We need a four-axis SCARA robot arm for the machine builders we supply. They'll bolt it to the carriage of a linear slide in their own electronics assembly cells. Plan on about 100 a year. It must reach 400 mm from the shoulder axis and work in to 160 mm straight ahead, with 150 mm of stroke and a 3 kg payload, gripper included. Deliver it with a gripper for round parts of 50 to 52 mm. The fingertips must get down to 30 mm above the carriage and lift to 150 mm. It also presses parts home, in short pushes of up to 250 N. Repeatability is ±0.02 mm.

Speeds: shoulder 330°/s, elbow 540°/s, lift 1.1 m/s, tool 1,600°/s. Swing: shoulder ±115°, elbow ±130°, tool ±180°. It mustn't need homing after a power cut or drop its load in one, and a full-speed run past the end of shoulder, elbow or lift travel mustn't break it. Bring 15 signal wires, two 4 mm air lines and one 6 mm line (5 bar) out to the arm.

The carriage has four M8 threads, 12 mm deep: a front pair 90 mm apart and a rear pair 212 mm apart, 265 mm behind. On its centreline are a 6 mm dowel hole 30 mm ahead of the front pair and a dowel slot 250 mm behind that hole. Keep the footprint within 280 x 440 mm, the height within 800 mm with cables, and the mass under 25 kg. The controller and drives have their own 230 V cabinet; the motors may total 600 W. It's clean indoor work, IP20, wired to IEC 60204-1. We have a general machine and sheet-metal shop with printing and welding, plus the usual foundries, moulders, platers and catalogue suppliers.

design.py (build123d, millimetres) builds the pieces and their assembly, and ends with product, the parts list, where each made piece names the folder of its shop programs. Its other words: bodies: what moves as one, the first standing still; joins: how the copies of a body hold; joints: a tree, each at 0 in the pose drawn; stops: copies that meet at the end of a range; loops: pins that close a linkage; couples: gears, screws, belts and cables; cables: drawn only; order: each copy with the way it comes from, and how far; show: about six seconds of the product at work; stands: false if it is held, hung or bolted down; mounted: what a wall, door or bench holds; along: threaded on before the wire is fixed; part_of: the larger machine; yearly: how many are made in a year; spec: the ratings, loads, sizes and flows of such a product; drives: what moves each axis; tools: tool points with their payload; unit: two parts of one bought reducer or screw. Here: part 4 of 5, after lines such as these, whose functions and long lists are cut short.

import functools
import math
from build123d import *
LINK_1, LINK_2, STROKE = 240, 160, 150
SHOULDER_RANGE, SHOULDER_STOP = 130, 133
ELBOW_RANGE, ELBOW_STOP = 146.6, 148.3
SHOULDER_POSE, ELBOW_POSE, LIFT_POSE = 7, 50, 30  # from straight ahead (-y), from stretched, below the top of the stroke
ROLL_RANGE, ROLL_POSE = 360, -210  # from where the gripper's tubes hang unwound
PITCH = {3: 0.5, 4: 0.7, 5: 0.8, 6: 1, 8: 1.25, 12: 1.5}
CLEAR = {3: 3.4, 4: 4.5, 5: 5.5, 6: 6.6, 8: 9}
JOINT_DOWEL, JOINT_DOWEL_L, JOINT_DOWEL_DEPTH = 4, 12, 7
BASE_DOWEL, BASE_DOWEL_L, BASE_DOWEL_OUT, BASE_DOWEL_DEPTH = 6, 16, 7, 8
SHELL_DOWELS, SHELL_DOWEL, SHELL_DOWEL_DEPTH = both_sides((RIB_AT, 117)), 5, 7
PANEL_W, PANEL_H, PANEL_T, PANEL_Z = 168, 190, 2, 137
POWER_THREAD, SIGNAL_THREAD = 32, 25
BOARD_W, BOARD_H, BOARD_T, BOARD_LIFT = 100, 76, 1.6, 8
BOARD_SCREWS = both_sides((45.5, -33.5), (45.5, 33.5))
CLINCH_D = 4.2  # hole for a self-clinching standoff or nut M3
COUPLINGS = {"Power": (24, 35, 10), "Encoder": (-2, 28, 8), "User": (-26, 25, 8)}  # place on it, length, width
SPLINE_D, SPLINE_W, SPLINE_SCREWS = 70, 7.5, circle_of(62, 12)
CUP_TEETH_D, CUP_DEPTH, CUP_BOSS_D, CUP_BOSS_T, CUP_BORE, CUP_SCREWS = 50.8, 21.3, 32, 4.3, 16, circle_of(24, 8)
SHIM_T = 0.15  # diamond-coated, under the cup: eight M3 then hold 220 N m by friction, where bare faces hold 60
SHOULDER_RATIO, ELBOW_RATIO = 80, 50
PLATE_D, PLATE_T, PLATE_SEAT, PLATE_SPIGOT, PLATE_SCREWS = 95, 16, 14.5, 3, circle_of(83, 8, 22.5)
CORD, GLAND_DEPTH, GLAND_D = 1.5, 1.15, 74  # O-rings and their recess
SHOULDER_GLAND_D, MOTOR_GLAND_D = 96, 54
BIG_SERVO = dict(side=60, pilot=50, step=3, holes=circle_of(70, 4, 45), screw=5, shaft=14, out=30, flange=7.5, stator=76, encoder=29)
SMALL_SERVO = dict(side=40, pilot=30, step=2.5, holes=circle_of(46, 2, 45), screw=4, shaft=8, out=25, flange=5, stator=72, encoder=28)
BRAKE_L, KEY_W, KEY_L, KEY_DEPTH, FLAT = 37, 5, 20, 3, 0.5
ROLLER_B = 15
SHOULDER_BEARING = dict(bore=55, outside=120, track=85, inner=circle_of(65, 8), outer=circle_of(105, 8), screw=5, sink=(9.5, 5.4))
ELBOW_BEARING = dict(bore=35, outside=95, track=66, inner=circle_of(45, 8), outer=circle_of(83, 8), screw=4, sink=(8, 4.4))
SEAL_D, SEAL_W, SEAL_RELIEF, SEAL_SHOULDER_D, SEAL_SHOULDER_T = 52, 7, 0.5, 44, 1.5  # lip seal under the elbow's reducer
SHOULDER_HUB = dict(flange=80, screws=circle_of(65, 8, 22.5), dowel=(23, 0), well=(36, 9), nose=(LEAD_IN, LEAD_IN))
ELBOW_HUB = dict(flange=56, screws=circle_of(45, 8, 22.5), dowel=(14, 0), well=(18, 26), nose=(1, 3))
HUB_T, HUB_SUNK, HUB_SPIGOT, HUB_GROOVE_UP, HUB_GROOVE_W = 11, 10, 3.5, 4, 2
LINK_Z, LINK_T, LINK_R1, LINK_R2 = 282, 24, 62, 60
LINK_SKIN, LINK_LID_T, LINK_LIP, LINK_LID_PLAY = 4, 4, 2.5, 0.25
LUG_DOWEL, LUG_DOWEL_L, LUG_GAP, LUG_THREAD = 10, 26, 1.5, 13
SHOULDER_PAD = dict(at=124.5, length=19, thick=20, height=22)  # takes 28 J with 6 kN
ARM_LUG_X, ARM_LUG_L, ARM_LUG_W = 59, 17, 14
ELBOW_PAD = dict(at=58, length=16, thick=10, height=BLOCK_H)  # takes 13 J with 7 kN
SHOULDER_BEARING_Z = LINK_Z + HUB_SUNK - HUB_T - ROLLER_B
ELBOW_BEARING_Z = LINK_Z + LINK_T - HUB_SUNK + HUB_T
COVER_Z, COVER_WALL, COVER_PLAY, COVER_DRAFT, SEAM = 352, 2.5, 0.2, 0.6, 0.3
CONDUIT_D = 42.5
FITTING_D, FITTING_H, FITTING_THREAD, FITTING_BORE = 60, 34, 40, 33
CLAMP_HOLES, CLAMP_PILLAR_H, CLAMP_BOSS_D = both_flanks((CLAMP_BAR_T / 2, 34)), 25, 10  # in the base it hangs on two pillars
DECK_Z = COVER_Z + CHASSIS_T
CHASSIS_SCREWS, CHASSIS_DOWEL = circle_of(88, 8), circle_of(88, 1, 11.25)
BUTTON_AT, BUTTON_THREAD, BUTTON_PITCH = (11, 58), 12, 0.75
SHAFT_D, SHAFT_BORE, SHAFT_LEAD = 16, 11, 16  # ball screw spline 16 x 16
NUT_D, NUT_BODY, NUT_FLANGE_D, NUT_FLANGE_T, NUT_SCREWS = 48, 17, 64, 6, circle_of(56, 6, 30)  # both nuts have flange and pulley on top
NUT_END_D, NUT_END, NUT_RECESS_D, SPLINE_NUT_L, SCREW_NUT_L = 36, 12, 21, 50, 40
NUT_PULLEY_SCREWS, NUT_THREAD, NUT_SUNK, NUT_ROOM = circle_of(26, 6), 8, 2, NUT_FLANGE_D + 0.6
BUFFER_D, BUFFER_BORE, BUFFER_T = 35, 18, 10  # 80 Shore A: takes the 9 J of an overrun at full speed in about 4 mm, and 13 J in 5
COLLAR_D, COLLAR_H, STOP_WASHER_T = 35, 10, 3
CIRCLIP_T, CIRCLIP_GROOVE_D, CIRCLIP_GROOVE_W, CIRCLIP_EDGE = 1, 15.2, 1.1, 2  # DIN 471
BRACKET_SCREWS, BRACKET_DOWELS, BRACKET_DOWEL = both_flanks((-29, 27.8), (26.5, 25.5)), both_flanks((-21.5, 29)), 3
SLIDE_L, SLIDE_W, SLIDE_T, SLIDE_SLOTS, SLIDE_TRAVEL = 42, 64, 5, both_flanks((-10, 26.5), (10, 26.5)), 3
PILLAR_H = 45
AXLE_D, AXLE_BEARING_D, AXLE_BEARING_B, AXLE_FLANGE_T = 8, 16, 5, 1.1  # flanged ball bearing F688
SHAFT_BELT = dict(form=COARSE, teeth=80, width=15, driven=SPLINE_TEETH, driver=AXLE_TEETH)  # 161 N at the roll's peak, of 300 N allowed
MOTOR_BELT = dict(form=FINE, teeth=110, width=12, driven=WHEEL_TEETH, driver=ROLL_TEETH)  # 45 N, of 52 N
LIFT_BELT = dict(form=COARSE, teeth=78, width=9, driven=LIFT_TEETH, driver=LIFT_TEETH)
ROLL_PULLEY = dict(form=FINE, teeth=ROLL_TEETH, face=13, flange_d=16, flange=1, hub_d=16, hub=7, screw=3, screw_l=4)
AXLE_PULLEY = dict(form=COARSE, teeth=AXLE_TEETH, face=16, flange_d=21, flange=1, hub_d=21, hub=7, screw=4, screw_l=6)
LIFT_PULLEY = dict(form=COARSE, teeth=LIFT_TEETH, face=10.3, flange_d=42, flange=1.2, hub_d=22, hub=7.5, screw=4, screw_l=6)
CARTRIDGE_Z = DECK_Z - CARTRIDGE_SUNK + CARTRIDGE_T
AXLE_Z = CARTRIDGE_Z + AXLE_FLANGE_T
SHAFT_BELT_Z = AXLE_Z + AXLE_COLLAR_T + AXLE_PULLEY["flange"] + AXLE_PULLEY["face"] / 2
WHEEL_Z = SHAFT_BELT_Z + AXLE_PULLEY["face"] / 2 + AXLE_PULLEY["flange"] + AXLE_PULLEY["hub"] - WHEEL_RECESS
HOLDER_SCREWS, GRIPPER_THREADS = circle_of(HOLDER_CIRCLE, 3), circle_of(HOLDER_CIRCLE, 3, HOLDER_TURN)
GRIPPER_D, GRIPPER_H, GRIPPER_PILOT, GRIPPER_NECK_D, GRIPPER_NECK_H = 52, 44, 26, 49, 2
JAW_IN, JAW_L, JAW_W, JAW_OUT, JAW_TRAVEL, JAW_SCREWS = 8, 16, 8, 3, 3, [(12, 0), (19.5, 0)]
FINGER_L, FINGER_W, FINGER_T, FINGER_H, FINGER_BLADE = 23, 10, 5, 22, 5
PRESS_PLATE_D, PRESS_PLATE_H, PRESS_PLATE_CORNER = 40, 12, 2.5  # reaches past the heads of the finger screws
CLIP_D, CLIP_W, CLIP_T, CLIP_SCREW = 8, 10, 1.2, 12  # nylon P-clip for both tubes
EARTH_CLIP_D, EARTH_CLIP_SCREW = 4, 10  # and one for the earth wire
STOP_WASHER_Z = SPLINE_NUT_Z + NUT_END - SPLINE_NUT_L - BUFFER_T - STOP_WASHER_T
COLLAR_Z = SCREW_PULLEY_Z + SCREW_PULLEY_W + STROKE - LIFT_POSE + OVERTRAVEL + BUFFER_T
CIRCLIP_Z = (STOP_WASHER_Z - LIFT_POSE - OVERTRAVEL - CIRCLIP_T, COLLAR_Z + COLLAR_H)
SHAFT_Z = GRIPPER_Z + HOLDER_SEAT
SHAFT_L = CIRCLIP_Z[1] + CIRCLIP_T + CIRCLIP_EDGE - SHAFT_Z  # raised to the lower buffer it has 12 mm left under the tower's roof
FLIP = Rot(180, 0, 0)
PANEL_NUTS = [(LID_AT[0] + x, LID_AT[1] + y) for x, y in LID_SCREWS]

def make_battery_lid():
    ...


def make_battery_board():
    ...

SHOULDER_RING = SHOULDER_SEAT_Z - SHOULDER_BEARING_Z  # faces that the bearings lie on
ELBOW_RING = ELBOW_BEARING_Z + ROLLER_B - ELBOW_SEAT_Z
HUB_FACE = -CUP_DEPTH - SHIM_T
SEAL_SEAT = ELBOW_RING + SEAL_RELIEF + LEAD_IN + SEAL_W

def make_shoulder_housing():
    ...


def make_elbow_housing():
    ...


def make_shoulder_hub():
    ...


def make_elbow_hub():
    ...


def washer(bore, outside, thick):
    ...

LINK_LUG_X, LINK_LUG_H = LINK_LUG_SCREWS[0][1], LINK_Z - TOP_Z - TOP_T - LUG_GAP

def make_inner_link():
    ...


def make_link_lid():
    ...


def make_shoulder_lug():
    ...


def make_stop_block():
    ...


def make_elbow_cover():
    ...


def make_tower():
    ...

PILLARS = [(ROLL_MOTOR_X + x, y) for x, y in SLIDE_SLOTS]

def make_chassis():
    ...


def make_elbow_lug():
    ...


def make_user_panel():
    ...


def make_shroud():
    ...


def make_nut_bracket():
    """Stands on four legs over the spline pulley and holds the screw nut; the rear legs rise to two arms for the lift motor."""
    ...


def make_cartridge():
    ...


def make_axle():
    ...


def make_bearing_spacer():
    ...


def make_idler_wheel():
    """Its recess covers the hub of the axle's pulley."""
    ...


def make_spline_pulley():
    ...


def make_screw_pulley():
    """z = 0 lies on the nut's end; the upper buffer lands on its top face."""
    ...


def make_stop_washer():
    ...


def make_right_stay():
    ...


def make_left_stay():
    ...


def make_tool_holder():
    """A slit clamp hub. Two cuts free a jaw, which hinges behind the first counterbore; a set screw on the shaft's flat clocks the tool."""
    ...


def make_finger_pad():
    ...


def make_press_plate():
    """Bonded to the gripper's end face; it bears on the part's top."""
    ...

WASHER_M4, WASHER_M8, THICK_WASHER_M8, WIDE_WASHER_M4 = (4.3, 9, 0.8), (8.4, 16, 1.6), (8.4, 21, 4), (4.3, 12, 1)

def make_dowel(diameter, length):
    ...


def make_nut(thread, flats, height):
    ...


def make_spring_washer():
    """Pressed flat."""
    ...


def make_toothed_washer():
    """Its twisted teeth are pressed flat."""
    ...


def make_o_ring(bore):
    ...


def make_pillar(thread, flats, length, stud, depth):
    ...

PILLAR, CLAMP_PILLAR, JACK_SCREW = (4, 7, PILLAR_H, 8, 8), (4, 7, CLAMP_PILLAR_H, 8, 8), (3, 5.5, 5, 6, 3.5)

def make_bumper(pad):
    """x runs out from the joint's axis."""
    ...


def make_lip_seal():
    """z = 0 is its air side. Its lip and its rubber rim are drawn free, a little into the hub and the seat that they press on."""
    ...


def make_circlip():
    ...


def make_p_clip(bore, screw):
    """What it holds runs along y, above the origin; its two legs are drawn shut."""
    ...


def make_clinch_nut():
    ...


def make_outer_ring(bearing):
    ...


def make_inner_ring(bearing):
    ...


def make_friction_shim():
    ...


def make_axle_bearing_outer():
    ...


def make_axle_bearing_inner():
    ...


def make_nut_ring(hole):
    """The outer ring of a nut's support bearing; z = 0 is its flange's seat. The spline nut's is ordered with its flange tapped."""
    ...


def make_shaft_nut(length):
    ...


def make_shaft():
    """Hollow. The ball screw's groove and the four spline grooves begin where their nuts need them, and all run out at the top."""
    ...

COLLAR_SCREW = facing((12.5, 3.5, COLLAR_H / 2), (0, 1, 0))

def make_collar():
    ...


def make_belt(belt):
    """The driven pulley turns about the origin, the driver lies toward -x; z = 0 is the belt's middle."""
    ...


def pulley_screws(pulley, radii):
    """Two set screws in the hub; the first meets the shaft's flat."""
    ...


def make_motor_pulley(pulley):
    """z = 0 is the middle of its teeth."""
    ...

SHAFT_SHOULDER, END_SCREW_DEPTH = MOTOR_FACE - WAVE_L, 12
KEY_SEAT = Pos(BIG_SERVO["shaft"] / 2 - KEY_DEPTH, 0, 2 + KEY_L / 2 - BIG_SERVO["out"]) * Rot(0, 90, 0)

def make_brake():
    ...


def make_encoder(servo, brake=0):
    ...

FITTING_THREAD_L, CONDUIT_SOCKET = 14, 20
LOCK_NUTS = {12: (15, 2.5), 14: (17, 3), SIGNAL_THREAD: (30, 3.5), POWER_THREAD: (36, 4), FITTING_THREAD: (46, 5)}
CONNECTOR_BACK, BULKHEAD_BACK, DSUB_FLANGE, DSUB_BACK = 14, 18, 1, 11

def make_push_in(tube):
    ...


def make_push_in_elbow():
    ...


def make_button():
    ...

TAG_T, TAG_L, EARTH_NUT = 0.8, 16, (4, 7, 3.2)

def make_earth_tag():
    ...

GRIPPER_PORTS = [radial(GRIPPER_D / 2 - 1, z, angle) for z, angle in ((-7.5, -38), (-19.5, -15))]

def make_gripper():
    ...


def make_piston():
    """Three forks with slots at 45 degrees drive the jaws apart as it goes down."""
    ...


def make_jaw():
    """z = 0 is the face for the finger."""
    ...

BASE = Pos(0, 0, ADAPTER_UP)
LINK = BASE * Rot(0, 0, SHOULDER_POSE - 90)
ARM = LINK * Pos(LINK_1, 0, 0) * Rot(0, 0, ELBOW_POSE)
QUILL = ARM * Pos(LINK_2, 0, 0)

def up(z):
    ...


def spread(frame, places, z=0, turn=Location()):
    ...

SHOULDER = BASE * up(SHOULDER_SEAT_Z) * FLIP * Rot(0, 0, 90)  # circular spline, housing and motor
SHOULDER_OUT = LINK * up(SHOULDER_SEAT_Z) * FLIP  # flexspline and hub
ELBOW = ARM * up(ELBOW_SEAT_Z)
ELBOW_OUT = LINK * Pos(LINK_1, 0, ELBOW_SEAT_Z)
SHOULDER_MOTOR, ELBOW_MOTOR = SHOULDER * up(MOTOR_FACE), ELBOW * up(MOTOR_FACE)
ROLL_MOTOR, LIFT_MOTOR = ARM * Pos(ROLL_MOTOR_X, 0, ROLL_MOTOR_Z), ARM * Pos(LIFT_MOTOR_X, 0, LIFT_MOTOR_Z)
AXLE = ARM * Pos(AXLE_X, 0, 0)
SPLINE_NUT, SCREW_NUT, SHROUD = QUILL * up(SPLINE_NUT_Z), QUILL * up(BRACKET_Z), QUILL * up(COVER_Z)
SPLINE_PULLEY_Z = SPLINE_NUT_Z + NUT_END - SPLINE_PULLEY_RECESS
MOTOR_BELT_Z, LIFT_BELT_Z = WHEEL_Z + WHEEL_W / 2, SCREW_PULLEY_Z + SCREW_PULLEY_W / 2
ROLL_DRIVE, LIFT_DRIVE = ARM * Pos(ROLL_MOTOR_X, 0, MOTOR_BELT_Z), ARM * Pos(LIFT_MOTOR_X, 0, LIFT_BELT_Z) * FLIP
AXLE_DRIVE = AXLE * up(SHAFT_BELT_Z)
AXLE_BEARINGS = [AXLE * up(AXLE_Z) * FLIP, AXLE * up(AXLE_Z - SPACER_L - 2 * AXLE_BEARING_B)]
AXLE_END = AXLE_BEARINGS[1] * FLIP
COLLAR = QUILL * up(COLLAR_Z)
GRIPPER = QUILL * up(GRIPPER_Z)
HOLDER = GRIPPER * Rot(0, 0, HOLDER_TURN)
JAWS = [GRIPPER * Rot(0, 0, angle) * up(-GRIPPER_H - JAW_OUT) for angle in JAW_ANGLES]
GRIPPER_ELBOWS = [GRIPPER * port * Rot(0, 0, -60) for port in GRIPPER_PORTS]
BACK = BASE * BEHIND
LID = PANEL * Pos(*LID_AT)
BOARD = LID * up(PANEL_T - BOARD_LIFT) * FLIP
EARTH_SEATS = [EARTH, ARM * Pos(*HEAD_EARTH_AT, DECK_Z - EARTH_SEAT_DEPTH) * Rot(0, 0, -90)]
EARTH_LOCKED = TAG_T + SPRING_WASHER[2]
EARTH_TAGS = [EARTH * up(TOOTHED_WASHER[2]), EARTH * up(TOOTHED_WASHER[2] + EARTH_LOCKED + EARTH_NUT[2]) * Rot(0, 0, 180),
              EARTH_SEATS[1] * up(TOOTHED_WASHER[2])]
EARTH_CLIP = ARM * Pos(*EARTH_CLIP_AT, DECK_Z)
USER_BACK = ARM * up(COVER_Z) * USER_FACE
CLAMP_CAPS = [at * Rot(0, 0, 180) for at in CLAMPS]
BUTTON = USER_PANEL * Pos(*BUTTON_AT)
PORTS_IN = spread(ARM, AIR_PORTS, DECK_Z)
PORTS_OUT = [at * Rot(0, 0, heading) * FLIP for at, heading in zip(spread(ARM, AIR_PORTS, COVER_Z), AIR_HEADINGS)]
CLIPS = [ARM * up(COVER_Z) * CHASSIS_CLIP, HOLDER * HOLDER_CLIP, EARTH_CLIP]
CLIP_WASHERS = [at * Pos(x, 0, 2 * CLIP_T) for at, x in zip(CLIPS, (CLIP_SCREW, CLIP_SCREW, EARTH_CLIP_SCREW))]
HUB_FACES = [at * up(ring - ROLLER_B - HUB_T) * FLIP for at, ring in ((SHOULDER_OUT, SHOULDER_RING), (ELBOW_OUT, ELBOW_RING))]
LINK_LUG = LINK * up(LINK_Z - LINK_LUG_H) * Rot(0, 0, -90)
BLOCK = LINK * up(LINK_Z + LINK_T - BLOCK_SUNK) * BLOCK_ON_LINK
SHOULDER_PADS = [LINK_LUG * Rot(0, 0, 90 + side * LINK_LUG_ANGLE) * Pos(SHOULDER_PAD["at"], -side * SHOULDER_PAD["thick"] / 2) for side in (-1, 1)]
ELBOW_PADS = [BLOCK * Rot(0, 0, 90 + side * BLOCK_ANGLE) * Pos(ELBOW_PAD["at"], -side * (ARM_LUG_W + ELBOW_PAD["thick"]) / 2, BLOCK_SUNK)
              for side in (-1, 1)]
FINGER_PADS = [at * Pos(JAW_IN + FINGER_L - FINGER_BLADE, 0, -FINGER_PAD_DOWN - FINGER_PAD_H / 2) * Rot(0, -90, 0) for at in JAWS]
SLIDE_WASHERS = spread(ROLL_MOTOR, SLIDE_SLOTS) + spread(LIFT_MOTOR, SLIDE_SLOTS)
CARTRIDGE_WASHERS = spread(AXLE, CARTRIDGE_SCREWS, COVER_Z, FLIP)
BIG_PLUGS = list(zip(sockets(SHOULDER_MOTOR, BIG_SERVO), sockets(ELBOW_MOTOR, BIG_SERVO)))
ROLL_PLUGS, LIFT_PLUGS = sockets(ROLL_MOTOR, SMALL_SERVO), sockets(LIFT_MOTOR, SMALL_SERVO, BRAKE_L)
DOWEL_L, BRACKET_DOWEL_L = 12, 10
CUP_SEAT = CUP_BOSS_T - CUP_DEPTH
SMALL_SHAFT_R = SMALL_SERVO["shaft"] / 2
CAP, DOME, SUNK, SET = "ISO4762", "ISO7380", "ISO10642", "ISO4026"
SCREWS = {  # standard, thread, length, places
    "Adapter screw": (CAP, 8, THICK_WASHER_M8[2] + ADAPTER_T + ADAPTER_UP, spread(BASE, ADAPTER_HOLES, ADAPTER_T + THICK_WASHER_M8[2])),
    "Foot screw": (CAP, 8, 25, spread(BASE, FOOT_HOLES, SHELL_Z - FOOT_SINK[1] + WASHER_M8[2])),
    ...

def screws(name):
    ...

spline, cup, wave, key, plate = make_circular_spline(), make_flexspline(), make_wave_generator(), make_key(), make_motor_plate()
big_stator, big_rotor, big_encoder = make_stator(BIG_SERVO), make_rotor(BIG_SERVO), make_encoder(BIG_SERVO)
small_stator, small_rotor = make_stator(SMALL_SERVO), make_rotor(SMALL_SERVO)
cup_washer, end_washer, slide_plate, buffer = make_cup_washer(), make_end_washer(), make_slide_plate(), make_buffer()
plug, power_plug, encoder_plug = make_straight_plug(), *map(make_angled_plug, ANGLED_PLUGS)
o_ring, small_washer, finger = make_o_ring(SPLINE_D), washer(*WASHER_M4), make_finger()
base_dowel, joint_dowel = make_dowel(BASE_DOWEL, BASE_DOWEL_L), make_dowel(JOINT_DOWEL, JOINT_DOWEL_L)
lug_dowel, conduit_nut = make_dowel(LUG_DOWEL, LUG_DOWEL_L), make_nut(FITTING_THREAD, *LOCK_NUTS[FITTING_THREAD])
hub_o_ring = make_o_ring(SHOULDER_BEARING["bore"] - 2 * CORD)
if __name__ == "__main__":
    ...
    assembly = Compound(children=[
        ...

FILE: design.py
        *[at * make_toothed_washer() for at in EARTH_SEATS],  # Toothed washer
        *[at * make_earth_tag() for at in EARTH_TAGS],  # Earth terminal
        *[at * up(TAG_T) * make_spring_washer() for at in EARTH_TAGS],  # Spring washer
        *[at * up(EARTH_LOCKED) * make_nut(*EARTH_NUT) for at in EARTH_TAGS[:2]],  # Earth nut
        *[at * make_clinch_nut() for at in spread(BACK, PANEL_NUTS, 0, FLIP)],  # Clinch nut
        LID * make_battery_lid(),  # Battery lid-1
        *screws("Lid screw"),  # Lid screw
        *[at * washer(3, CLINCH_D, BOARD_LIFT) for at in spread(LID, BOARD_SCREWS, PANEL_T, FLIP)],  # Standoff
        BOARD * make_battery_board(),  # Battery board-1
        *screws("Board screw"),  # Board screw

        SHOULDER * make_shoulder_housing(),  # Shoulder housing-1
        SHOULDER * up(SHOULDER_RING + GLAND_DEPTH / 2) * make_o_ring(SHOULDER_GLAND_D - 4),  # Shoulder bearing O-ring-1
        BASE * up(SHOULDER_BEARING_Z) * make_outer_ring(SHOULDER_BEARING),  # Shoulder bearing outer ring-1
        LINK * up(SHOULDER_BEARING_Z) * make_inner_ring(SHOULDER_BEARING),  # Shoulder bearing inner ring-1
        *screws("Shoulder bearing screw"),  # Shoulder bearing screw
        SHOULDER_OUT * make_shoulder_hub(),  # Shoulder hub-1
        *screws("Shoulder hub screw"),  # Shoulder hub screw
        *[at * Pos(*hub["dowel"], -JOINT_DOWEL_L / 2) * joint_dowel for at, hub in zip(HUB_FACES, (SHOULDER_HUB, ELBOW_HUB))],  # Hub dowel
        SHOULDER_OUT * up(SHOULDER_RING - ROLLER_B + HUB_GROOVE_UP + HUB_GROOVE_W / 2) * hub_o_ring,  # Shoulder hub O-ring-1
        *[at * up(HUB_FACE) * make_friction_shim() for at in (SHOULDER_OUT, ELBOW_OUT)],  # Friction shim
        SHOULDER_OUT * cup,  # Shoulder flexspline-1
        *[at * up(CUP_SEAT) * cup_washer for at in (SHOULDER_OUT, ELBOW_OUT)],  # Cup washer
        *screws("Shoulder cup screw"),  # Shoulder cup screw
        SHOULDER * spline,  # Shoulder circular spline-1
        *screws("Shoulder spline screw"),  # Shoulder spline screw
        SHOULDER * wave,  # Shoulder wave generator-1
        *[at * KEY_SEAT * key for at in (SHOULDER_MOTOR, ELBOW_MOTOR)],  # Key
        *[at * FLIP * end_washer for at in (SHOULDER, ELBOW)],  # End washer
        *screws("Shoulder end screw"),  # Shoulder end screw
        *[at * up(PLATE_SEAT - GLAND_DEPTH / 2) * o_ring for at in (SHOULDER, ELBOW)],  # O-ring
        *[at * up(PLATE_SEAT) * plate for at in (SHOULDER, ELBOW)],  # Motor plate
        *screws("Shoulder plate screw"),  # Shoulder plate screw
        *[at * up(-GLAND_DEPTH / 2) * make_o_ring(BIG_SERVO["pilot"]) for at in (SHOULDER_MOTOR, ELBOW_MOTOR)],  # Motor O-ring
        SHOULDER_MOTOR * big_stator,  # Shoulder motor stator-1
        SHOULDER_MOTOR * big_rotor,  # Shoulder motor rotor-1
        SHOULDER_MOTOR * big_encoder,  # Shoulder encoder-1
        *screws("Shoulder motor screw"),  # Shoulder motor screw
        *[at * power_plug for at in BIG_PLUGS[0]],  # Power plug
        *[at * encoder_plug for at in BIG_PLUGS[1]],  # Encoder plug

        LINK * up(LINK_Z) * make_inner_link(),  # Inner link-1
        *screws("Shoulder link screw"),  # Shoulder link screw
        LINK * up(LINK_Z) * make_link_lid(),  # Link lid-1
        *screws("Link lid screw"),  # Link lid screw
        LINK_LUG * make_shoulder_lug(),  # Shoulder lug-1
        LINK * Pos(LINK_LUG_X, 0, LINK_Z + (LINK_LID_T - LUG_DOWEL_L) / 2) * lug_dowel,  # Shoulder lug dowel-1
        *screws("Shoulder lug screw"),  # Shoulder lug screw
        *[at * make_bumper(SHOULDER_PAD) for at in SHOULDER_PADS],  # Shoulder bumper
        *[at * make_bumper(ELBOW_PAD) for at in ELBOW_PADS],  # Elbow bumper
        BLOCK * make_stop_block(),  # Stop block-1
        *screws("Stop block screw"),  # Stop block screw
        *screws("Elbow link screw"),  # Elbow link screw

        ELBOW * make_elbow_housing(),  # Elbow housing-1
        ELBOW * up(SEAL_SEAT - SEAL_W) * make_lip_seal(),  # Elbow seal-1
        ELBOW * up(ELBOW_RING) * FLIP * make_outer_ring(ELBOW_BEARING),  # Elbow bearing outer ring-1
        ELBOW_OUT * up(ELBOW_RING) * FLIP * make_inner_ring(ELBOW_BEARING),  # Elbow bearing inner ring-1
        *screws("Elbow bearing screw"),  # Elbow bearing screw
        ELBOW_OUT * make_elbow_hub(),  # Elbow hub-1
        *screws("Elbow hub screw"),  # Elbow hub screw
        ELBOW_OUT * cup,  # Elbow flexspline-1
        *screws("Elbow cup screw"),  # Elbow cup screw
        ELBOW * spline,  # Elbow circular spline-1
        *screws("Elbow spline screw"),  # Elbow spline screw
        ELBOW * wave,  # Elbow wave generator-1
        *screws("Elbow end screw"),  # Elbow end screw
        *screws("Elbow plate screw"),  # Elbow plate screw
        ELBOW_MOTOR * big_stator,  # Elbow motor stator-1
        ELBOW_MOTOR * big_rotor,  # Elbow motor rotor-1
        ELBOW_MOTOR * big_encoder,  # Elbow encoder-1
        *screws("Elbow motor screw"),  # Elbow motor screw

        ARM * up(COVER_Z) * make_chassis(),  # Chassis-1
        ARM * Pos(*CHASSIS_DOWEL[0], COVER_Z - JOINT_DOWEL_L / 2) * joint_dowel,  # Chassis dowel-1
        *screws("Chassis screw"),  # Chassis screw
        ARM * Pos(ARM_LUG_X, 0, COVER_Z) * make_elbow_lug(),  # Elbow lug-1
        ARM * Pos(ARM_LUG_X, 0, COVER_Z - LUG_DOWEL_L / 2) * lug_dowel,  # Elbow lug dowel-1
        *screws("Elbow lug screw"),  # Elbow lug screw
        *screws("Chassis earth screw"),  # Chassis earth screw
        *[at * make_push_in(4) for at in PORTS_IN],  # Small air fitting
        *[at * make_push_in_elbow() for at in PORTS_OUT],  # Chassis air elbow
        *[at * make_p_clip(CLIP_D, CLIP_SCREW) for at in CLIPS[:2]],  # Tube clip
        EARTH_CLIP * make_p_clip(EARTH_CLIP_D, EARTH_CLIP_SCREW),  # Earth clip-1
        *[at * small_washer for at in CLIP_WASHERS],  # Clip washer
        *screws("Clip screw"),  # Clip screw
        USER_BACK * make_user_panel(),  # User panel-1
        *screws("User panel screw"),  # User panel screw
        BUTTON * make_button(),  # Brake release button-1
        SPLINE_NUT * make_nut_ring(4),  # Spline nut ring-1
        SPLINE_NUT * make_shaft_nut(SPLINE_NUT_L),  # Spline nut-1
        *screws("Spline nut screw"),  # Spline nut screw
        SHROUD * make_shroud(),  # Shroud-1
        *screws("Shroud screw"),  # Shroud screw
        *screws("Grease port screw"),  # Grease port screw
        QUILL * up(SPLINE_PULLEY_Z) * make_spline_pulley(),  # Spline pulley-1
        *screws("Spline pulley screw"),  # Spline pulley screw
        QUILL * up(SHAFT_BELT_Z) * make_belt(SHAFT_BELT),  # Shaft belt-1
        AXLE * up(CARTRIDGE_Z) * make_cartridge(),  # Cartridge-1
        *[at * small_washer for at in CARTRIDGE_WASHERS],  # Cartridge washer
        *screws("Cartridge screw"),  # Cartridge screw
        *[at * make_axle_bearing_outer() for at in AXLE_BEARINGS],  # Axle bearing outer ring
        *[at * make_axle_bearing_inner() for at in AXLE_BEARINGS],  # Axle bearing inner ring
        AXLE_BEARINGS[1] * up(AXLE_BEARING_B) * make_bearing_spacer(),  # Bearing spacer-1
        AXLE * up(AXLE_Z) * make_axle(),  # Axle-1
        AXLE_DRIVE * make_motor_pulley(AXLE_PULLEY),  # Axle pulley-1
        *screws("Axle set screw"),  # Axle set screw
        AXLE_END * washer(*WIDE_WASHER_M4),  # Axle washer-1
        *screws("Axle screw"),  # Axle screw
        AXLE * up(WHEEL_Z) * make_idler_wheel(),  # Idler wheel-1
        *screws("Wheel set screw"),  # Wheel set screw
        AXLE * up(MOTOR_BELT_Z) * make_belt(MOTOR_BELT),  # Motor belt-1
        *[at * make_pillar(*PILLAR) for at in spread(ARM, PILLARS, DECK_Z)],  # Pillar
        *[at * up(-SLIDE_T) * slide_plate for at in (ROLL_MOTOR, LIFT_MOTOR)],  # Slide plate
        *[at * small_washer for at in SLIDE_WASHERS],  # Slide washer
        *screws("Slide screw"),  # Slide screw
        ROLL_MOTOR * small_stator,  # Roll motor stator-1
        ROLL_MOTOR * small_rotor,  # Roll motor rotor-1
        ROLL_MOTOR * make_encoder(SMALL_SERVO),  # Roll encoder-1
        *[at * plug for at in ROLL_PLUGS],  # Roll motor plug
        *screws("Roll motor screw"),  # Roll motor screw
        ROLL_DRIVE * make_motor_pulley(ROLL_PULLEY),  # Roll motor pulley-1
        *screws("Roll set screw"),  # Roll set screw

        QUILL * up(DECK_Z) * make_nut_bracket(),  # Nut bracket-1
        *[at * make_dowel(BRACKET_DOWEL, BRACKET_DOWEL_L) for at in spread(QUILL, BRACKET_DOWELS, DECK_Z - BRACKET_DOWEL_L / 2)],  # Bracket dowel
        *screws("Bracket screw"),  # Bracket screw
        SCREW_NUT * make_nut_ring(CLEAR[4]),  # Screw nut ring-1
        SCREW_NUT * make_shaft_nut(SCREW_NUT_L),  # Screw nut-1
        *screws("Screw nut screw"),  # Screw nut screw
        SCREW_NUT * up(NUT_END) * make_screw_pulley(),  # Screw pulley-1
        *screws("Screw pulley screw"),  # Screw pulley screw
        QUILL * up(LIFT_BELT_Z) * make_belt(LIFT_BELT),  # Lift belt-1
        LIFT_MOTOR * small_stator,  # Lift motor stator-1
        LIFT_MOTOR * small_rotor,  # Lift motor rotor-1
        LIFT_MOTOR * make_brake(),  # Lift brake-1
        LIFT_MOTOR * make_encoder(SMALL_SERVO, BRAKE_L),  # Lift encoder-1
        *[at * plug for at in LIFT_PLUGS],  # Lift motor plug
        *screws("Lift motor screw"),  # Lift motor screw
        LIFT_DRIVE * make_motor_pulley(LIFT_PULLEY),  # Lift motor pulley-1
        *screws("Lift set screw"),  # Lift set screw

        ARM * up(DECK_Z) * make_right_stay(),  # Right stay-1
        ARM * up(DECK_Z) * make_left_stay(),  # Left stay-1
        *screws("Head clamp screw"),  # Head clamp screw
        *screws("Stay screw"),  # Stay screw
        ARM * up(COVER_Z) * make_tower(),  # Tower-1
        *screws("Tower screw"),  # Tower screw
        ARM * up(COVER_Z) * make_elbow_cover(),  # Elbow cover-1
        *screws("Cover screw"),  # Cover screw

        QUILL * up(SHAFT_Z) * make_shaft(),  # Shaft-1
        COLLAR * make_collar(),  # Collar-1
        *screws("Collar screw"),  # Collar screw
        *[QUILL * up(z) * make_circlip() for z in CIRCLIP_Z],  # Circlip
        *[QUILL * up(z) * buffer for z in (STOP_WASHER_Z + STOP_WASHER_T, COLLAR_Z - BUFFER_T)],  # Buffer
        QUILL * up(STOP_WASHER_Z) * make_stop_washer(),  # Stop washer-1
        HOLDER * make_tool_holder(),  # Tool holder-1
        *screws("Holder clamp screw"),  # Holder clamp screw
        *screws("Holder set screw"),  # Holder set screw
        GRIPPER * make_gripper(),  # Gripper body-1
        *screws("Gripper screw"),  # Gripper screw
        GRIPPER * make_piston(),  # Gripper piston-1
        *[at * make_push_in_elbow() for at in GRIPPER_ELBOWS],  # Gripper fitting
        *[at * make_jaw() for at in JAWS],  # Gripper jaw
        *[at * Pos(0, -FINGER_W / 2) * Rot(-90, 0, 0) * finger for at in JAWS],  # Finger
        *screws("Finger screw"),  # Finger screw
        *[at * make_finger_pad() for at in FINGER_PADS],  # Finger pad
        GRIPPER * up(-GRIPPER_H - PRESS_PLATE_H) * make_press_plate(),  # Press plate-1
    ])


# ---- The product

def place(frame, x=0, y=0, z=0):
    return [round(v, 3) for v in (frame * Pos(x, y, z)).position]


def way(frame, x=0, y=0, z=1):
    return [round(v, 5) for v in (frame * Pos(x, y, z)).position - frame.position]


def copies(name, *numbers):
    return [f"{name}-{k}" for k in numbers or (1,)]


def every(*names):
    """All copies of each screw."""
    return [f"{name}-{k + 1}" for name in names for k in range(len(SCREWS[name][3]))]


def first(*names):
    return [f"{name}-1" for name in names]


def thread(size, start, end, male=False, pitch=None):
    return {"male": male, "d": size, "pitch": pitch or PITCH[size], "from": list(start), "to": list(end)}


def threads(size, places, top, bottom, **more):
    return [thread(size, (x, y, top), (x, y, bottom), **more) for x, y in places]


def made(name, material, finish, **more):
    return {name: {"folder": name.lower().replace(" ", "_"), "material": material, "finish": finish, **more}}


def bought(name, what, material, finish, grams, tapped_holes=(), **more):
    return {name: {"bought": what, "material": material, "finish": finish, "grams": grams,
                   **({"threads": list(tapped_holes)} if tapped_holes else {}), **more}}


def lock_nut(name, size, pitch, grams):
    flats, height = LOCK_NUTS[size]
    return bought(name, f"hex lock nut M{size}x{pitch}, {flats} across flats, {height} high", "brass", "nickel", grams,
                  threads(size, [(0, 0)], 0, height, pitch=pitch))


def pad_piece(name, pad, grams):
    return bought(name, f"urethane pad {pad['length']} x {pad['height']} x {pad['thick']} thick, 95 Shore A", "polyurethane", "#9a9da0 plastic", grams)


def coupling_pieces(name, ways, rating, grams):
    pair = f"keyed latching connector pair, {ways} ways, crimp, {rating}, socket with panel latches"
    return {**bought(f"{name} socket", pair, "PA6", "white plastic", grams), **bought(f"{name} harness plug", pair, "PA6", "white plastic", grams)}


def stud(size, length, pitch=None):
    return threads(size, [(0, 0)], 0, -length, male=True, pitch=pitch)


def pillar_piece(name, height, grams):
    return bought(name, f"male-female hexagon standoff M4 x {height} + 8, 7 across flats, steel", "steel", "zinc steel", grams,
                  stud(4, 8) + threads(4, [(0, 0)], height, height - 8))


def clip_piece(name, bore, grams):
    return bought(name, f"nylon P-clip {bore} mm, {CLIP_W} wide, M4, black", "pa6", "black plastic", grams, flexible=True)


def joint_pieces(joint, bearing, static, rings, ratio, torque, hub_finish):
    rollers = f"bolted crossed roller bearing {bearing['bore']} x {bearing['outside']} x {ROLLER_B}, static {static} kN, sealed both sides"
    reducer = f"strain wave reducer, size 20 cup set bored 14 with keyway, {ratio} to 1, {torque} N m"
    return {
        **bought(f"{joint} bearing outer ring", rollers, "bearing steel", "ground steel", rings[0]),
        **bought(f"{joint} bearing inner ring", rollers, "bearing steel", "ground steel", rings[1],
                 threads(bearing["screw"], bearing["inner"], ROLLER_B, 0)),
        **bought(f"{joint} circular spline", reducer, "cast iron", "grey steel", 130),
        **bought(f"{joint} flexspline", reducer, "alloy steel", "bright steel", 56),
        **bought(f"{joint} wave generator", reducer, "bearing steel", "bright steel", 130),
        **bought(f"{joint} motor stator", BIG_MOTOR, "aluminium", "black paint", 850),
        **bought(f"{joint} motor rotor", BIG_MOTOR, "steel", "bright steel", 260,
                 threads(5, [(0, 0)], -BIG_SERVO["out"], END_SCREW_DEPTH - BIG_SERVO["out"])),
        **bought(f"{joint} encoder", BIG_MOTOR, "PBT-GF30", "dark grey plastic", 70),
        **made(f"{joint} housing", ALLOY, "aluminium"),
        **made(f"{joint} hub", "aluminium 7075-T6", hub_finish),
    }


def pulley_piece(name, pulley, grams):
    holes = zip(*(pulley_screws(pulley, [r] * 2) for r in (SMALL_SHAFT_R, pulley["hub_d"] / 2)))
    return bought(name, f"flanged timing pulley {pulley['form']['pitch']}GT, {pulley['teeth']} teeth, face {pulley['face']}, bore 8",
                  "aluminium 6061", "aluminium", grams, [thread(pulley["screw"], place(a), place(b)) for a, b in holes])


def belt_drive_pieces(joint, motor, pulley, grams):
    return {
        **bought(f"{joint} motor stator", motor, "aluminium", "black paint", 350),
        **bought(f"{joint} motor rotor", motor, "steel", "bright steel", 110),
        **bought(f"{joint} encoder", motor, "PBT-GF30", "dark grey plastic", 35),
        **bought(f"{joint} motor plug", motor, "PA6", "black plastic", 3),
        **pulley_piece(f"{joint} motor pulley", pulley, grams),
    }


def belt_piece(name, belt, grams):
    pitch = belt["form"]["pitch"]
    return bought(name, f"timing belt {pitch}GT, glass cord, {belt['width']} wide, endless, {pitch * belt['teeth']} long, {belt['teeth']} teeth",
                  "rubber", "black rubber", grams, flexible=True)


ALLOY, SHEET, GREY = "aluminium 6061-T6", "aluminium 5052-H32", "#b4b9bf paint"
BIG_MOTOR = "AC servo motor 200 W, 0.64 N m, 5000 rpm, 200 V 1.55 A, 60 mm flange, shaft seal, absolute encoder, with plugs"
SMALL_MOTOR = "AC servo motor 100 W, 0.32 N m, 5000 rpm, 200 V 0.9 A, 40 mm flange, absolute encoder, with plugs"
BRAKE_MOTOR = "AC servo motor 100 W, 0.32 N m, 5000 rpm, 200 V 0.9 A, 40 mm flange, 24 V spring brake, absolute encoder, with plugs"
BALL_SPLINE = f"ball screw spline {SHAFT_D} x {SHAFT_LEAD}, hollow, {SHAFT_L} long, both nuts in angular contact bearings"
AIR_GRIPPER = "three-jaw pneumatic gripper cylinder, 32 mm piston, double acting, 3 mm a jaw, 75 N at 5 bar"
AXLE_BEARING = "flanged ball bearing F688ZZ, 8 x 16 x 5"
AIR_ELBOW = "push-in elbow M5, 4 mm tube, swivelling, 10 bar"
BRIGHT = ("Adapter screw", "Foot screw", "Shoulder link screw")
NUT_THREADS = threads(3, NUT_PULLEY_SCREWS, NUT_END, NUT_END - NUT_THREAD)

PIECES = {
    **made("Adapter plate", ALLOY, "aluminium"),
    **made("Foot", ALLOY, "aluminium"),
    **made("Base shell", "aluminium A356", "#bfc2c5 paint"),
    **made("Top plate", ALLOY, "aluminium"),
    **made("Stop bar", ALLOY, "grey anodised"),
    **made("Rear panel", SHEET, "aluminium"),
    **made("Nut plate", "mild steel S235", "zinc steel"),
    **made("Battery lid", SHEET, "aluminium"),
    **made("Battery board", "FR4", "green"),
    **made("Motor plate", ALLOY, "aluminium"),
    **made("Cup washer", "mild steel S235", "zinc steel"),
    **made("End washer", "free-cutting steel 11SMnPb30", "blackened steel"),
    **made("Inner link", ALLOY, "#c4c7ca paint"),
    **made("Stop block", ALLOY, "aluminium"),
    **made("Chassis", ALLOY, "aluminium"),
    **made("Shroud", ALLOY, GREY),
    **made("Nut bracket", ALLOY, "aluminium"),
    **made("Slide plate", "mild steel S235", "zinc steel"),
    **made("Cartridge", ALLOY, "aluminium"),
    **made("Axle", "steel C45", "blackened steel"),
    **made("Bearing spacer", ALLOY, "aluminium"),
    **made("Idler wheel", ALLOY, "aluminium"),
    **made("Spline pulley", ALLOY, "aluminium"),
    **made("Screw pulley", ALLOY, "aluminium"),
    **made("Buffer", "rubber NBR", "black rubber"),
    **made("Right stay", SHEET, "aluminium"),
    **made("Left stay", SHEET, "aluminium"),
    **made("Tower", "ABS", GREY),
    **made("Elbow cover", "ABS", GREY),
    **made("Tool holder", ALLOY, "black anodised"),
    **made("Finger", ALLOY, "aluminium"),
    **made("Grommet", "rubber NBR", "black rubber"),
    **made("Link lid", ALLOY, "#c4c7ca paint"),
    **made("Shoulder lug", ALLOY, "aluminium"),
    **made("Elbow lug", ALLOY, "aluminium"),
    **made("User panel", SHEET, "aluminium"),
    **made("Socket shelf", SHEET, "aluminium"),
    **made("Stop washer", "mild steel S235", "zinc steel"),
    **made("Finger pad", "rubber NBR", "black rubber"),
    **made("Press plate", ALLOY, "aluminium"),
    **made("Clamp bar", ALLOY, "aluminium"),
    **made("Clamp cap", ALLOY, "aluminium"),
    **joint_pieces("Shoulder", SHOULDER_BEARING, 29.5, (631, 369), SHOULDER_RATIO, 34, "aluminium"),
    **joint_pieces("Elbow", ELBOW_BEARING, 22.3, (371, 249), ELBOW_RATIO, 25, "grey anodised"),
    **bought("Power plug", BIG_MOTOR, "PA6", "black plastic", 6),
    **bought("Encoder plug", BIG_MOTOR, "PA6", "black plastic", 4),
    **bought("Key", f"parallel key DIN6885 A {KEY_W} x {KEY_W} x {KEY_L}, steel C45", "steel C45", "bright steel", 3.7),
    **belt_drive_pieces("Roll", SMALL_MOTOR, ROLL_PULLEY, 5.5),
    **belt_drive_pieces("Lift", BRAKE_MOTOR, LIFT_PULLEY, 42),
    **pulley_piece("Axle pulley", AXLE_PULLEY, 13),
    **bought("Lift brake", BRAKE_MOTOR, "steel", "blackened steel", 300),
    **belt_piece("Shaft belt", SHAFT_BELT, 8.5),
    **belt_piece("Motor belt", MOTOR_BELT, 3.3),
    **belt_piece("Lift belt", LIFT_BELT, 5),
    **bought("Shaft", BALL_SPLINE, "bearing steel", "ground steel", 296),
    **bought("Spline nut", BALL_SPLINE, "bearing steel", "ground steel", 190, NUT_THREADS),
    **bought("Spline nut ring", BALL_SPLINE, "bearing steel", "blackened steel", 140, threads(4, NUT_SCREWS, 0, NUT_FLANGE_T)),
    **bought("Screw nut", BALL_SPLINE, "bearing steel", "ground steel", 170, NUT_THREADS),
    **bought("Screw nut ring", BALL_SPLINE, "bearing steel", "blackened steel", 140),
    **bought("Collar", f"slit clamp collar {SHAFT_D} x {COLLAR_D} x {COLLAR_H}", "aluminium", "black anodised", 19,
             [thread(4, place(COLLAR_SCREW, z=-4.25), place(COLLAR_SCREW, z=-14))]),
    **bought("Axle bearing outer ring", AXLE_BEARING, "bearing steel", "ground steel", 2.8),
    **bought("Axle bearing inner ring", AXLE_BEARING, "bearing steel", "ground steel", 1.8),
    **bought("Axle washer", "large or penny washer ISO7093 M4, 12 x 1, zinc steel", "steel", "zinc steel", 0.8),
    **bought("Adapter washer", "thick washer DIN7349 M8, 21 x 4", "steel", "zinc steel", 9),
    **pad_piece("Shoulder bumper", SHOULDER_PAD, 9.5),
    **pad_piece("Elbow bumper", ELBOW_PAD, 2.2),
    **bought("Elbow seal", f"rotary shaft seal {ELBOW_BEARING['bore']} x {SEAL_D} x {SEAL_W}, type A, nbr", "rubber", "black rubber", 17.9),
    **bought("Circlip", f"shaft circlip DIN 471 {SHAFT_D} x {CIRCLIP_T}, groove {CIRCLIP_GROOVE_D} x {CIRCLIP_GROOVE_W}", "spring steel",
             "blackened spring steel", 0.756, flexible=True),
    **clip_piece("Tube clip", CLIP_D, 0.75),
    **clip_piece("Earth clip", EARTH_CLIP_D, 0.55),
    **bought("Spring washer", "spring lock washer M4, DIN 127 B, 4.1 x 7.6 x 0.9", "zinc steel", "zinc steel", 0.186),
    **bought("Toothed washer", "serrated lock washer M4, DIN 6798 A, 4.3 x 8 x 0.5", "zinc steel", "zinc steel", 0.13),
    **coupling_pieces("Power", 16, "600 V 6 A", 7),
    **coupling_pieces("Encoder", 18, "250 V 3 A", 4),
    **coupling_pieces("User", 16, "250 V 3 A", 3.5),
    **bought("Friction shim", f"diamond-coated friction shim for a size 20 cup, {CUP_BORE} x {CUP_BOSS_D} x {SHIM_T}", "steel", "grey steel", 0.6),
    **pillar_piece("Pillar", PILLAR_H, 14.8),
    **pillar_piece("Shelf pillar", PILLAR_H, 14.8),
    **pillar_piece("Clamp pillar", CLAMP_PILLAR_H, 8.3),
    **bought("Jack screw", "jack screw for D-sub connectors, M3 x 6", "brass", "nickel", 1.2, stud(3, 6)),
    **bought("Blanking plug", "screw plug DIN910 M12x1.5, steel, hexagon head 13", "steel", "zinc steel", 22, stud(12, 12)),
    **bought("Conduit fitting", f"straight fitting M{FITTING_THREAD}x1.5 for corrugated conduit {CONDUIT_D}, swivelling", "PA6", "black plastic", 52,
             stud(FITTING_THREAD, FITTING_THREAD_L, 1.5)),
    **lock_nut("Conduit nut", FITTING_THREAD, 1.5, 26.5),
    **lock_nut("Power connector nut", POWER_THREAD, 1.5, 10),
    **lock_nut("Encoder connector nut", SIGNAL_THREAD, 1.5, 8),
    **lock_nut("Small bulkhead nut", 12, 1, 1.7),
    **lock_nut("Large bulkhead nut", 14, 1, 2.4),
    **bought("Power connector", "keyed circular panel connector M32, 20 pins, 250 V 7.5 A", "zinc", "nickel", 60,
             stud(POWER_THREAD, CONNECTOR_BACK, 1.5)),
    **bought("Encoder connector", "keyed circular panel connector M25, 17 pins, 60 V 3 A", "zinc", "nickel", 38,
             stud(SIGNAL_THREAD, CONNECTOR_BACK, 1.5)),
    **bought("User connector", "D-sub socket, 15 pins, crimp, 30 V 1 A", "steel", "nickel", 9),
    **bought("Small bulkhead", "push-in bulkhead union M12x1, 4 mm tube, 10 bar", "brass", "nickel", 16, stud(12, BULKHEAD_BACK - 2, 1)),
    **bought("Large bulkhead", "push-in bulkhead union M14x1, 6 mm tube, 10 bar", "brass", "nickel", 21, stud(14, BULKHEAD_BACK - 2, 1)),
    **bought("Small air fitting", "push-in pneumatic fitting M5, 4 mm tube, straight, 10 bar", "brass", "nickel", 7.7, stud(5, 4)),
    **bought("Chassis air elbow", AIR_ELBOW, "brass", "nickel", 5.2, stud(5, 4)),
    **bought("Gripper fitting", AIR_ELBOW, "brass", "nickel", 5.2, stud(5, 4)),
    **bought("Brake release button", "sealed push button M12x0.75, momentary, 24 V 2 A, push-on tabs", "stainless steel 304", "stainless steel", 6,
             stud(BUTTON_THREAD, 12, BUTTON_PITCH)),
    **bought("Earth terminal", "ring terminal M4, 1.5 mm2, bare", "copper", "tin", 0.9),

    **bought("Gripper body", AIR_GRIPPER, "aluminium", "aluminium", 185,
             threads(4, GRIPPER_THREADS, 0, -10) + [thread(5, place(at), place(at, z=-6)) for at in GRIPPER_PORTS]),
    **bought("Gripper piston", AIR_GRIPPER, "steel", "bright steel", 30),
    **bought("Gripper jaw", AIR_GRIPPER, "steel", "bright steel", 8, threads(3, JAW_SCREWS, 0, 6.5)),
    "O-ring": {"bought": f"ORING {SPLINE_D}x{CORD}"}, "Shoulder bearing O-ring": {"bought": f"ORING {SHOULDER_GLAND_D - 4}x{CORD}"},
    "Motor O-ring": {"bought": f"ORING {BIG_SERVO['pilot']}x{CORD}"}, "Clinch nut": {"bought": "CLINCH M3"},
    "Shell dowel": {"bought": f"ISO2338 {SHELL_DOWEL}x{DOWEL_L}"}, "Bracket dowel": {"bought": f"ISO2338 {BRACKET_DOWEL}x{BRACKET_DOWEL_L}"},
    "Earth nut": {"bought": "ISO4032 M4"}, "Standoff": {"bought": f"STANDOFF M3x{BOARD_LIFT}"},
    "Shoulder hub O-ring": {"bought": f"ORING {SHOULDER_BEARING['bore'] - 2 * CORD:g}x{CORD}"}, "Foot washer": {"bought": "ISO7089 M8"},
    **{f"{name} washer": {"bought": "ISO7089 M4"} for name in ("Cartridge", "Slide", "Clip")},
    **{f"{name} dowel": {"bought": f"ISO2338 {BASE_DOWEL}x{BASE_DOWEL_L}"} for name in ("Carriage", "Foot", "Stop bar")},
    **{f"{name} dowel": {"bought": f"ISO2338 {JOINT_DOWEL}x{JOINT_DOWEL_L}"} for name in ("Hub", "Chassis")},
    **{f"{name} lug dowel": {"bought": f"ISO2338 {LUG_DOWEL}x{LUG_DOWEL_L}"} for name in ("Shoulder", "Elbow")},
    **{name: {"bought": f"{standard} M{size}x{length}", "finish": "stainless steel" if standard == DOME or name in BRIGHT else "blackened steel"}
       for name, (standard, size, length, _) in SCREWS.items()},
}
PIECES["Adapter screw"]["hosted"] = True

BODIES = {
    "base": first("Adapter plate"),
    "shoulder rotor": [*first("Shoulder motor rotor", "Shoulder wave generator", "Key", "End washer"), *every("Shoulder end screw")],
    "inner link": [*first("Inner link", "Link lid", "Shoulder lug", "Shoulder lug dowel", "Stop block", "Shoulder bearing inner ring", "Shoulder hub",
                          "Shoulder hub O-ring", "Shoulder flexspline", "Elbow bearing inner ring", "Elbow hub", "Elbow flexspline"),
                   *[copy for name in ("Cup washer", "Friction shim", "Hub dowel", "Shoulder bumper", "Elbow bumper") for copy in copies(name, 1, 2)],
                   *every("Shoulder cup screw", "Shoulder hub screw", "Shoulder link screw", "Link lid screw", "Shoulder lug screw", "Stop block screw",
                          "Elbow link screw", "Elbow hub screw", "Elbow cup screw")],
    "outer arm": [*first("Chassis", "Chassis dowel", "Elbow housing", "Elbow seal", "Elbow bearing outer ring", "Elbow circular spline",
                         "Elbow motor stator", "Elbow encoder", "Elbow lug", "Elbow lug dowel", "User panel", "Brake release button", "Tube clip",
                         "Clip washer", "Clip screw", "Earth clip", "Spline nut ring", "Shroud", "Cartridge", "Roll motor stator", "Roll encoder",
                         "Nut bracket", "Screw nut ring", "Lift motor stator", "Lift brake", "Lift encoder", "Right stay", "Left stay", "Tower",
                         "Elbow cover", "Shaft belt", "Motor belt", "Lift belt"),
                  *[f"{name}-2" for name in ("Motor plate", "O-ring", "Motor O-ring", "Power plug", "Encoder plug", "Conduit fitting", "Conduit nut",
                                             "Clamp bar", "Grommet", "Clamp cap", "Toothed washer", "User connector", "Large bulkhead", "Large bulkhead nut")],
                  *[copy for name in ("Small air fitting", "Chassis air elbow", "Cartridge washer", "Axle bearing outer ring", "Slide plate",
                                      "Roll motor plug", "Lift motor plug", "Bracket dowel") for copy in copies(name, 1, 2)],
                  *[f"{name}-3" for name in ("Earth terminal", "Spring washer", "Clip washer", "Clip screw")],
                  *copies("Jack screw", 3, 4), *copies("Clamp cap screw", 3, 4), *copies("Pillar", 1, 2, 3, 4), *copies("Slide washer", *range(1, 9)),
                  *every("Elbow bearing screw", "Elbow spline screw", "Elbow plate screw", "Elbow motor screw", "Chassis screw", "Elbow lug screw",
                         "User panel screw", "Chassis earth screw", "Head clamp screw",
                         "Spline nut screw", "Shroud screw", "Grease port screw", "Cartridge screw", "Slide screw", "Roll motor screw",
                         "Bracket screw", "Screw nut screw", "Lift motor screw", "Stay screw", "Tower screw", "Cover screw")],
    "elbow rotor": [*first("Elbow motor rotor", "Elbow wave generator"), "Key-2", "End washer-2", *every("Elbow end screw")],
    "spline nut": [*first("Spline nut", "Spline pulley", "Buffer", "Stop washer"), *every("Spline pulley screw")],
    "axle": [*first("Axle", "Axle pulley", "Bearing spacer", "Axle washer", "Idler wheel"), *copies("Axle bearing inner ring", 1, 2),
             *every("Axle screw", "Axle set screw", "Wheel set screw")],
    "roll rotor": [*first("Roll motor rotor", "Roll motor pulley"), *every("Roll set screw")],
    "screw nut": [*first("Screw nut", "Screw pulley"), *every("Screw pulley screw")],
    "lift rotor": [*first("Lift motor rotor", "Lift motor pulley"), *every("Lift set screw")],
    "shaft": [*first("Shaft", "Tool holder", "Gripper body", "Press plate", "Collar"), *copies("Circlip", 1, 2), *copies("Gripper fitting", 1, 2),
              *[f"{name}-2" for name in ("Buffer", "Tube clip", "Clip washer", "Clip screw")],
              *every("Collar screw", "Holder clamp screw", "Holder set screw", "Gripper screw")],
    "piston": first("Gripper piston"),
    **{f"jaw {k}": [f"Gripper jaw-{k}", f"Finger-{k}", f"Finger pad-{k}", *copies("Finger screw", 2 * k - 1, 2 * k)] for k in (1, 2, 3)},
}


def hinge(name, on, frame, moves=None, travel=None):
    return {"name": name, "type": "hinge", "on": on, "moves": moves or name, "at": place(frame), "axis": [0, 0, 1],
            **({"range": travel} if travel else {})}


# The ranges are the controller's without the gripper's tubes; with them on, its limit for the elbow is 140 degrees each way from stretched.
# The pads are met beyond them, at SHOULDER_STOP and ELBOW_STOP, and the lift's buffers after its OVERTRAVEL.
# At the top of the stroke the tool holder passes under the inner link.
JOINTS = [
    hinge("shoulder", "base", BASE * up(SHOULDER_BEARING_Z), "inner link", [-SHOULDER_RANGE - SHOULDER_POSE, SHOULDER_RANGE - SHOULDER_POSE]),
    hinge("elbow", "inner link", ARM * up(ELBOW_BEARING_Z), "outer arm", [-ELBOW_RANGE - ELBOW_POSE, round(ELBOW_RANGE - ELBOW_POSE, 1)]),
    hinge("roll", "outer arm", SPLINE_NUT, "spline nut", [-ROLL_RANGE - ROLL_POSE, ROLL_RANGE - ROLL_POSE]),
    {"name": "lift", "type": "slide", "on": "spline nut", "moves": "shaft", "at": place(SPLINE_NUT), "axis": [0, 0, 1],
     "range": [LIFT_POSE - STROKE, LIFT_POSE]},
    hinge("shoulder rotor", "base", SHOULDER_MOTOR), hinge("elbow rotor", "outer arm", ELBOW_MOTOR),
    hinge("axle", "outer arm", AXLE_BEARINGS[0]), hinge("roll rotor", "outer arm", ROLL_MOTOR),
    hinge("screw nut", "outer arm", SCREW_NUT), hinge("lift rotor", "outer arm", LIFT_MOTOR),
    {"name": "grip", "type": "slide", "on": "shaft", "moves": "piston", "at": place(GRIPPER, z=-16), "axis": [0, 0, -1], "range": [0, JAW_TRAVEL]},
    *[{"name": f"jaw {k}", "type": "slide", "on": "shaft", "moves": f"jaw {k}", "at": place(jaw, JAW_IN + JAW_L / 2, 0, JAW_OUT),
       "axis": way(jaw, 1, 0, 0), "range": [0, JAW_TRAVEL]} for k, jaw in enumerate(JAWS, 1)],
]


# ---- Order of assembly

ABOVE, BELOW, REAR, FRONT = [0, 0, 1], [0, 0, -1], [0, 1, 0], [0, -1, 0]


def put(names, side, travel):
    return [{"put": [n if n[0] == "@" or n[-1].isdigit() else n + "-1" for n in ([names] if isinstance(names, str) else names)], "from": side,
             "travel": travel}]


def start(name):
    return [{"put": [name if name[-1].isdigit() else name + "-1"]}]


def group(name, *steps):
    return [{"group": name, "steps": [step for part in steps for step in part]}]


def drive(name, *numbers):
    """Screws go in along their own axes; those that are parallel, in one step."""
    sides = {}
    for k, at in enumerate(SCREWS[name][3], 1):
        if k in numbers or not numbers:
            sides.setdefault(tuple(way(at)), []).append(f"{name}-{k}")
    return [step for side, names in sides.items() for step in put(names, list(side), SCREWS[name][2] + 12)]


def loop_on(belt):
    return [{"put": first(belt), "in_place": "wound"}]


def gearing_steps(joint, k, motor_side, other_side):
    """From the hub to the circular spline."""
    o_ring = put("Shoulder hub O-ring", motor_side, 30) if joint == "Shoulder" else []
    return (group(f"{joint} hub", start(f"{joint} hub"), put(f"Hub dowel-{k}", other_side, 15), o_ring)
            + put(f"@{joint} hub", other_side, 50) + drive(f"{joint} hub screw")
            + put(f"Friction shim-{k}", motor_side, 50) + put(f"{joint} flexspline", motor_side, 50) + put(f"Cup washer-{k}", motor_side, 50)
            + drive(f"{joint} cup screw")
            + put(f"{joint} circular spline", motor_side, 30) + drive(f"{joint} spline screw"))


def motor_steps(joint, k, frame):
    """The motor is built aside with its plate and wave generator, and is changed as that unit."""
    motor_side, shaft_side = way(frame), way(frame, z=-1)
    return group(f"{joint} motor", start(f"Motor plate-{k}"), put(f"Motor O-ring-{k}", motor_side, 10),
                 put(first(f"{joint} motor stator", f"{joint} motor rotor", f"{joint} encoder"), motor_side, 50), drive(f"{joint} motor screw"),
                 put(f"Key-{k}", way(frame, 1, 0, 0), 8), put(f"{joint} wave generator", shaft_side, 40), put(f"End washer-{k}", shaft_side, 10),
                 drive(f"{joint} end screw")
                 ) + put(f"@{joint} motor", motor_side, 60) + drive(f"{joint} plate screw") + put([f"Power plug-{k}", f"Encoder plug-{k}"],
                         way(frame, -1, 0, 0), 10)


def small_motor_steps(joint, k, *extras):
    return (group(f"{joint} motor", start(f"Slide plate-{k}"),
                  put(first(f"{joint} motor stator", f"{joint} motor rotor", f"{joint} encoder", *extras), ABOVE, 40), drive(f"{joint} motor screw"),
                  put(f"{joint} motor pulley", BELOW, 30), drive(f"{joint} set screw"))
            + put(f"@{joint} motor", ABOVE, 50))


def slide_steps(joint, k):
    four = range(4 * k - 3, 4 * k + 1)
    return put(copies("Slide washer", *four), ABOVE, 10) + drive("Slide screw", *four) + put(copies(f"{joint} motor plug", 1, 2), way(ARM, -1, 0, 0),
            6)


def clip_steps(clip, k):
    return put(clip, way(CLIPS[k - 1]), 10) + put(f"Clip washer-{k}", way(CLIPS[k - 1]), 15) + drive("Clip screw", k)


def grommet_steps(k):
    """The slit grommet goes round the leads and into the bar, and the cap is drawn down on it."""
    behind = way(CLAMP_CAPS[k - 1], 1, 0, 0)
    return put(f"Grommet-{k}", behind, 22) + put(f"Clamp cap-{k}", behind, 22) + drive("Clamp cap screw", 2 * k - 1, 2 * k)


def socket_steps(name, side):
    """In at the hatch, under the shelf and round its front, the way that its tail lies."""
    return [{"put": first(f"{name} socket"), "path": [[0, 0, 13], [0, -47, 0], [30 * side - COUPLINGS[name][0], 0, 0], [0, 0, -70], [0, 220, 0]]}]


SCREW_NUT_UP = {name: [0, 0, 70] for name in [*first("Screw nut ring", "Screw nut", "Screw pulley"), *every("Screw pulley screw")]}


ORDER = [
    *start("Adapter plate"), *put(copies("Carriage dowel", 1, 2), ABOVE, 20), *put(copies("Foot dowel", 1, 2), ABOVE, 15),
    *put(copies("Adapter washer", 1, 2, 3, 4), ABOVE, 10), *drive("Adapter screw"),
    *group("base", start("Base shell"), put(copies("Shell dowel", 1, 2), BELOW, 15), put(copies("Shell dowel", 3, 4), ABOVE, 15),
           put("Foot", BELOW, 20), drive("Shell screw")),
    *put("@base", ABOVE, 30), *put(copies("Foot washer", 1, 2, 3, 4), ABOVE, 10), *drive("Foot screw"),
    *group("shoulder", start("Top plate"), put("Shoulder housing", ABOVE, 30), put("Shoulder bearing O-ring", ABOVE, 10),
           put(first("Shoulder bearing outer ring", "Shoulder bearing inner ring"), ABOVE, 20), drive("Shoulder bearing screw"),
           gearing_steps("Shoulder", 1, BELOW, ABOVE), put("O-ring-1", BELOW, 10), motor_steps("Shoulder", 1, SHOULDER),
           put(copies("Stop bar dowel", 1, 2), ABOVE, 15), put("Stop bar", ABOVE, 15), drive("Stop bar screw"), put("Blanking plug", ABOVE, 20),
           put("Conduit fitting-1", ABOVE, 20), put("Conduit nut-1", BELOW, 20), put(copies("Shelf pillar", 1, 2), BELOW, 15),
           put("Socket shelf", BELOW, 10), drive("Shelf screw"),
           put(copies("Clamp pillar", 1, 2), BELOW, 15), put("Clamp bar-1", BELOW, 10), drive("Base clamp screw")),
    *put("@shoulder", ABOVE, 160), *drive("Top screw"),
    *group("inner link", start("Inner link"), put("Link lid", BELOW, 10), drive("Link lid screw"),
           group("shoulder lug", start("Shoulder lug"), put("Shoulder lug dowel", ABOVE, 15),
                 *[put(f"Shoulder bumper-{k}", way(at, 0, side, 0), 10) for k, at, side in zip((1, 2), SHOULDER_PADS, (-1, 1))]),
           put("@shoulder lug", BELOW, 20), drive("Shoulder lug screw"),
           put("Stop block", ABOVE, 10), drive("Stop block screw"), put(copies("Elbow bumper", 1, 2), ABOVE, 15)),
    *put("@inner link", ABOVE, 30), *drive("Shoulder link screw"),
    *group("elbow", start("Elbow housing"), put("Chassis dowel", ABOVE, 20), put("Elbow seal", BELOW, 15),
           put(first("Elbow bearing outer ring", "Elbow bearing inner ring"), BELOW, 20), drive("Elbow bearing screw"),
           gearing_steps("Elbow", 2, ABOVE, BELOW)),
    *put("@elbow", ABOVE, 30), *drive("Elbow link screw"),
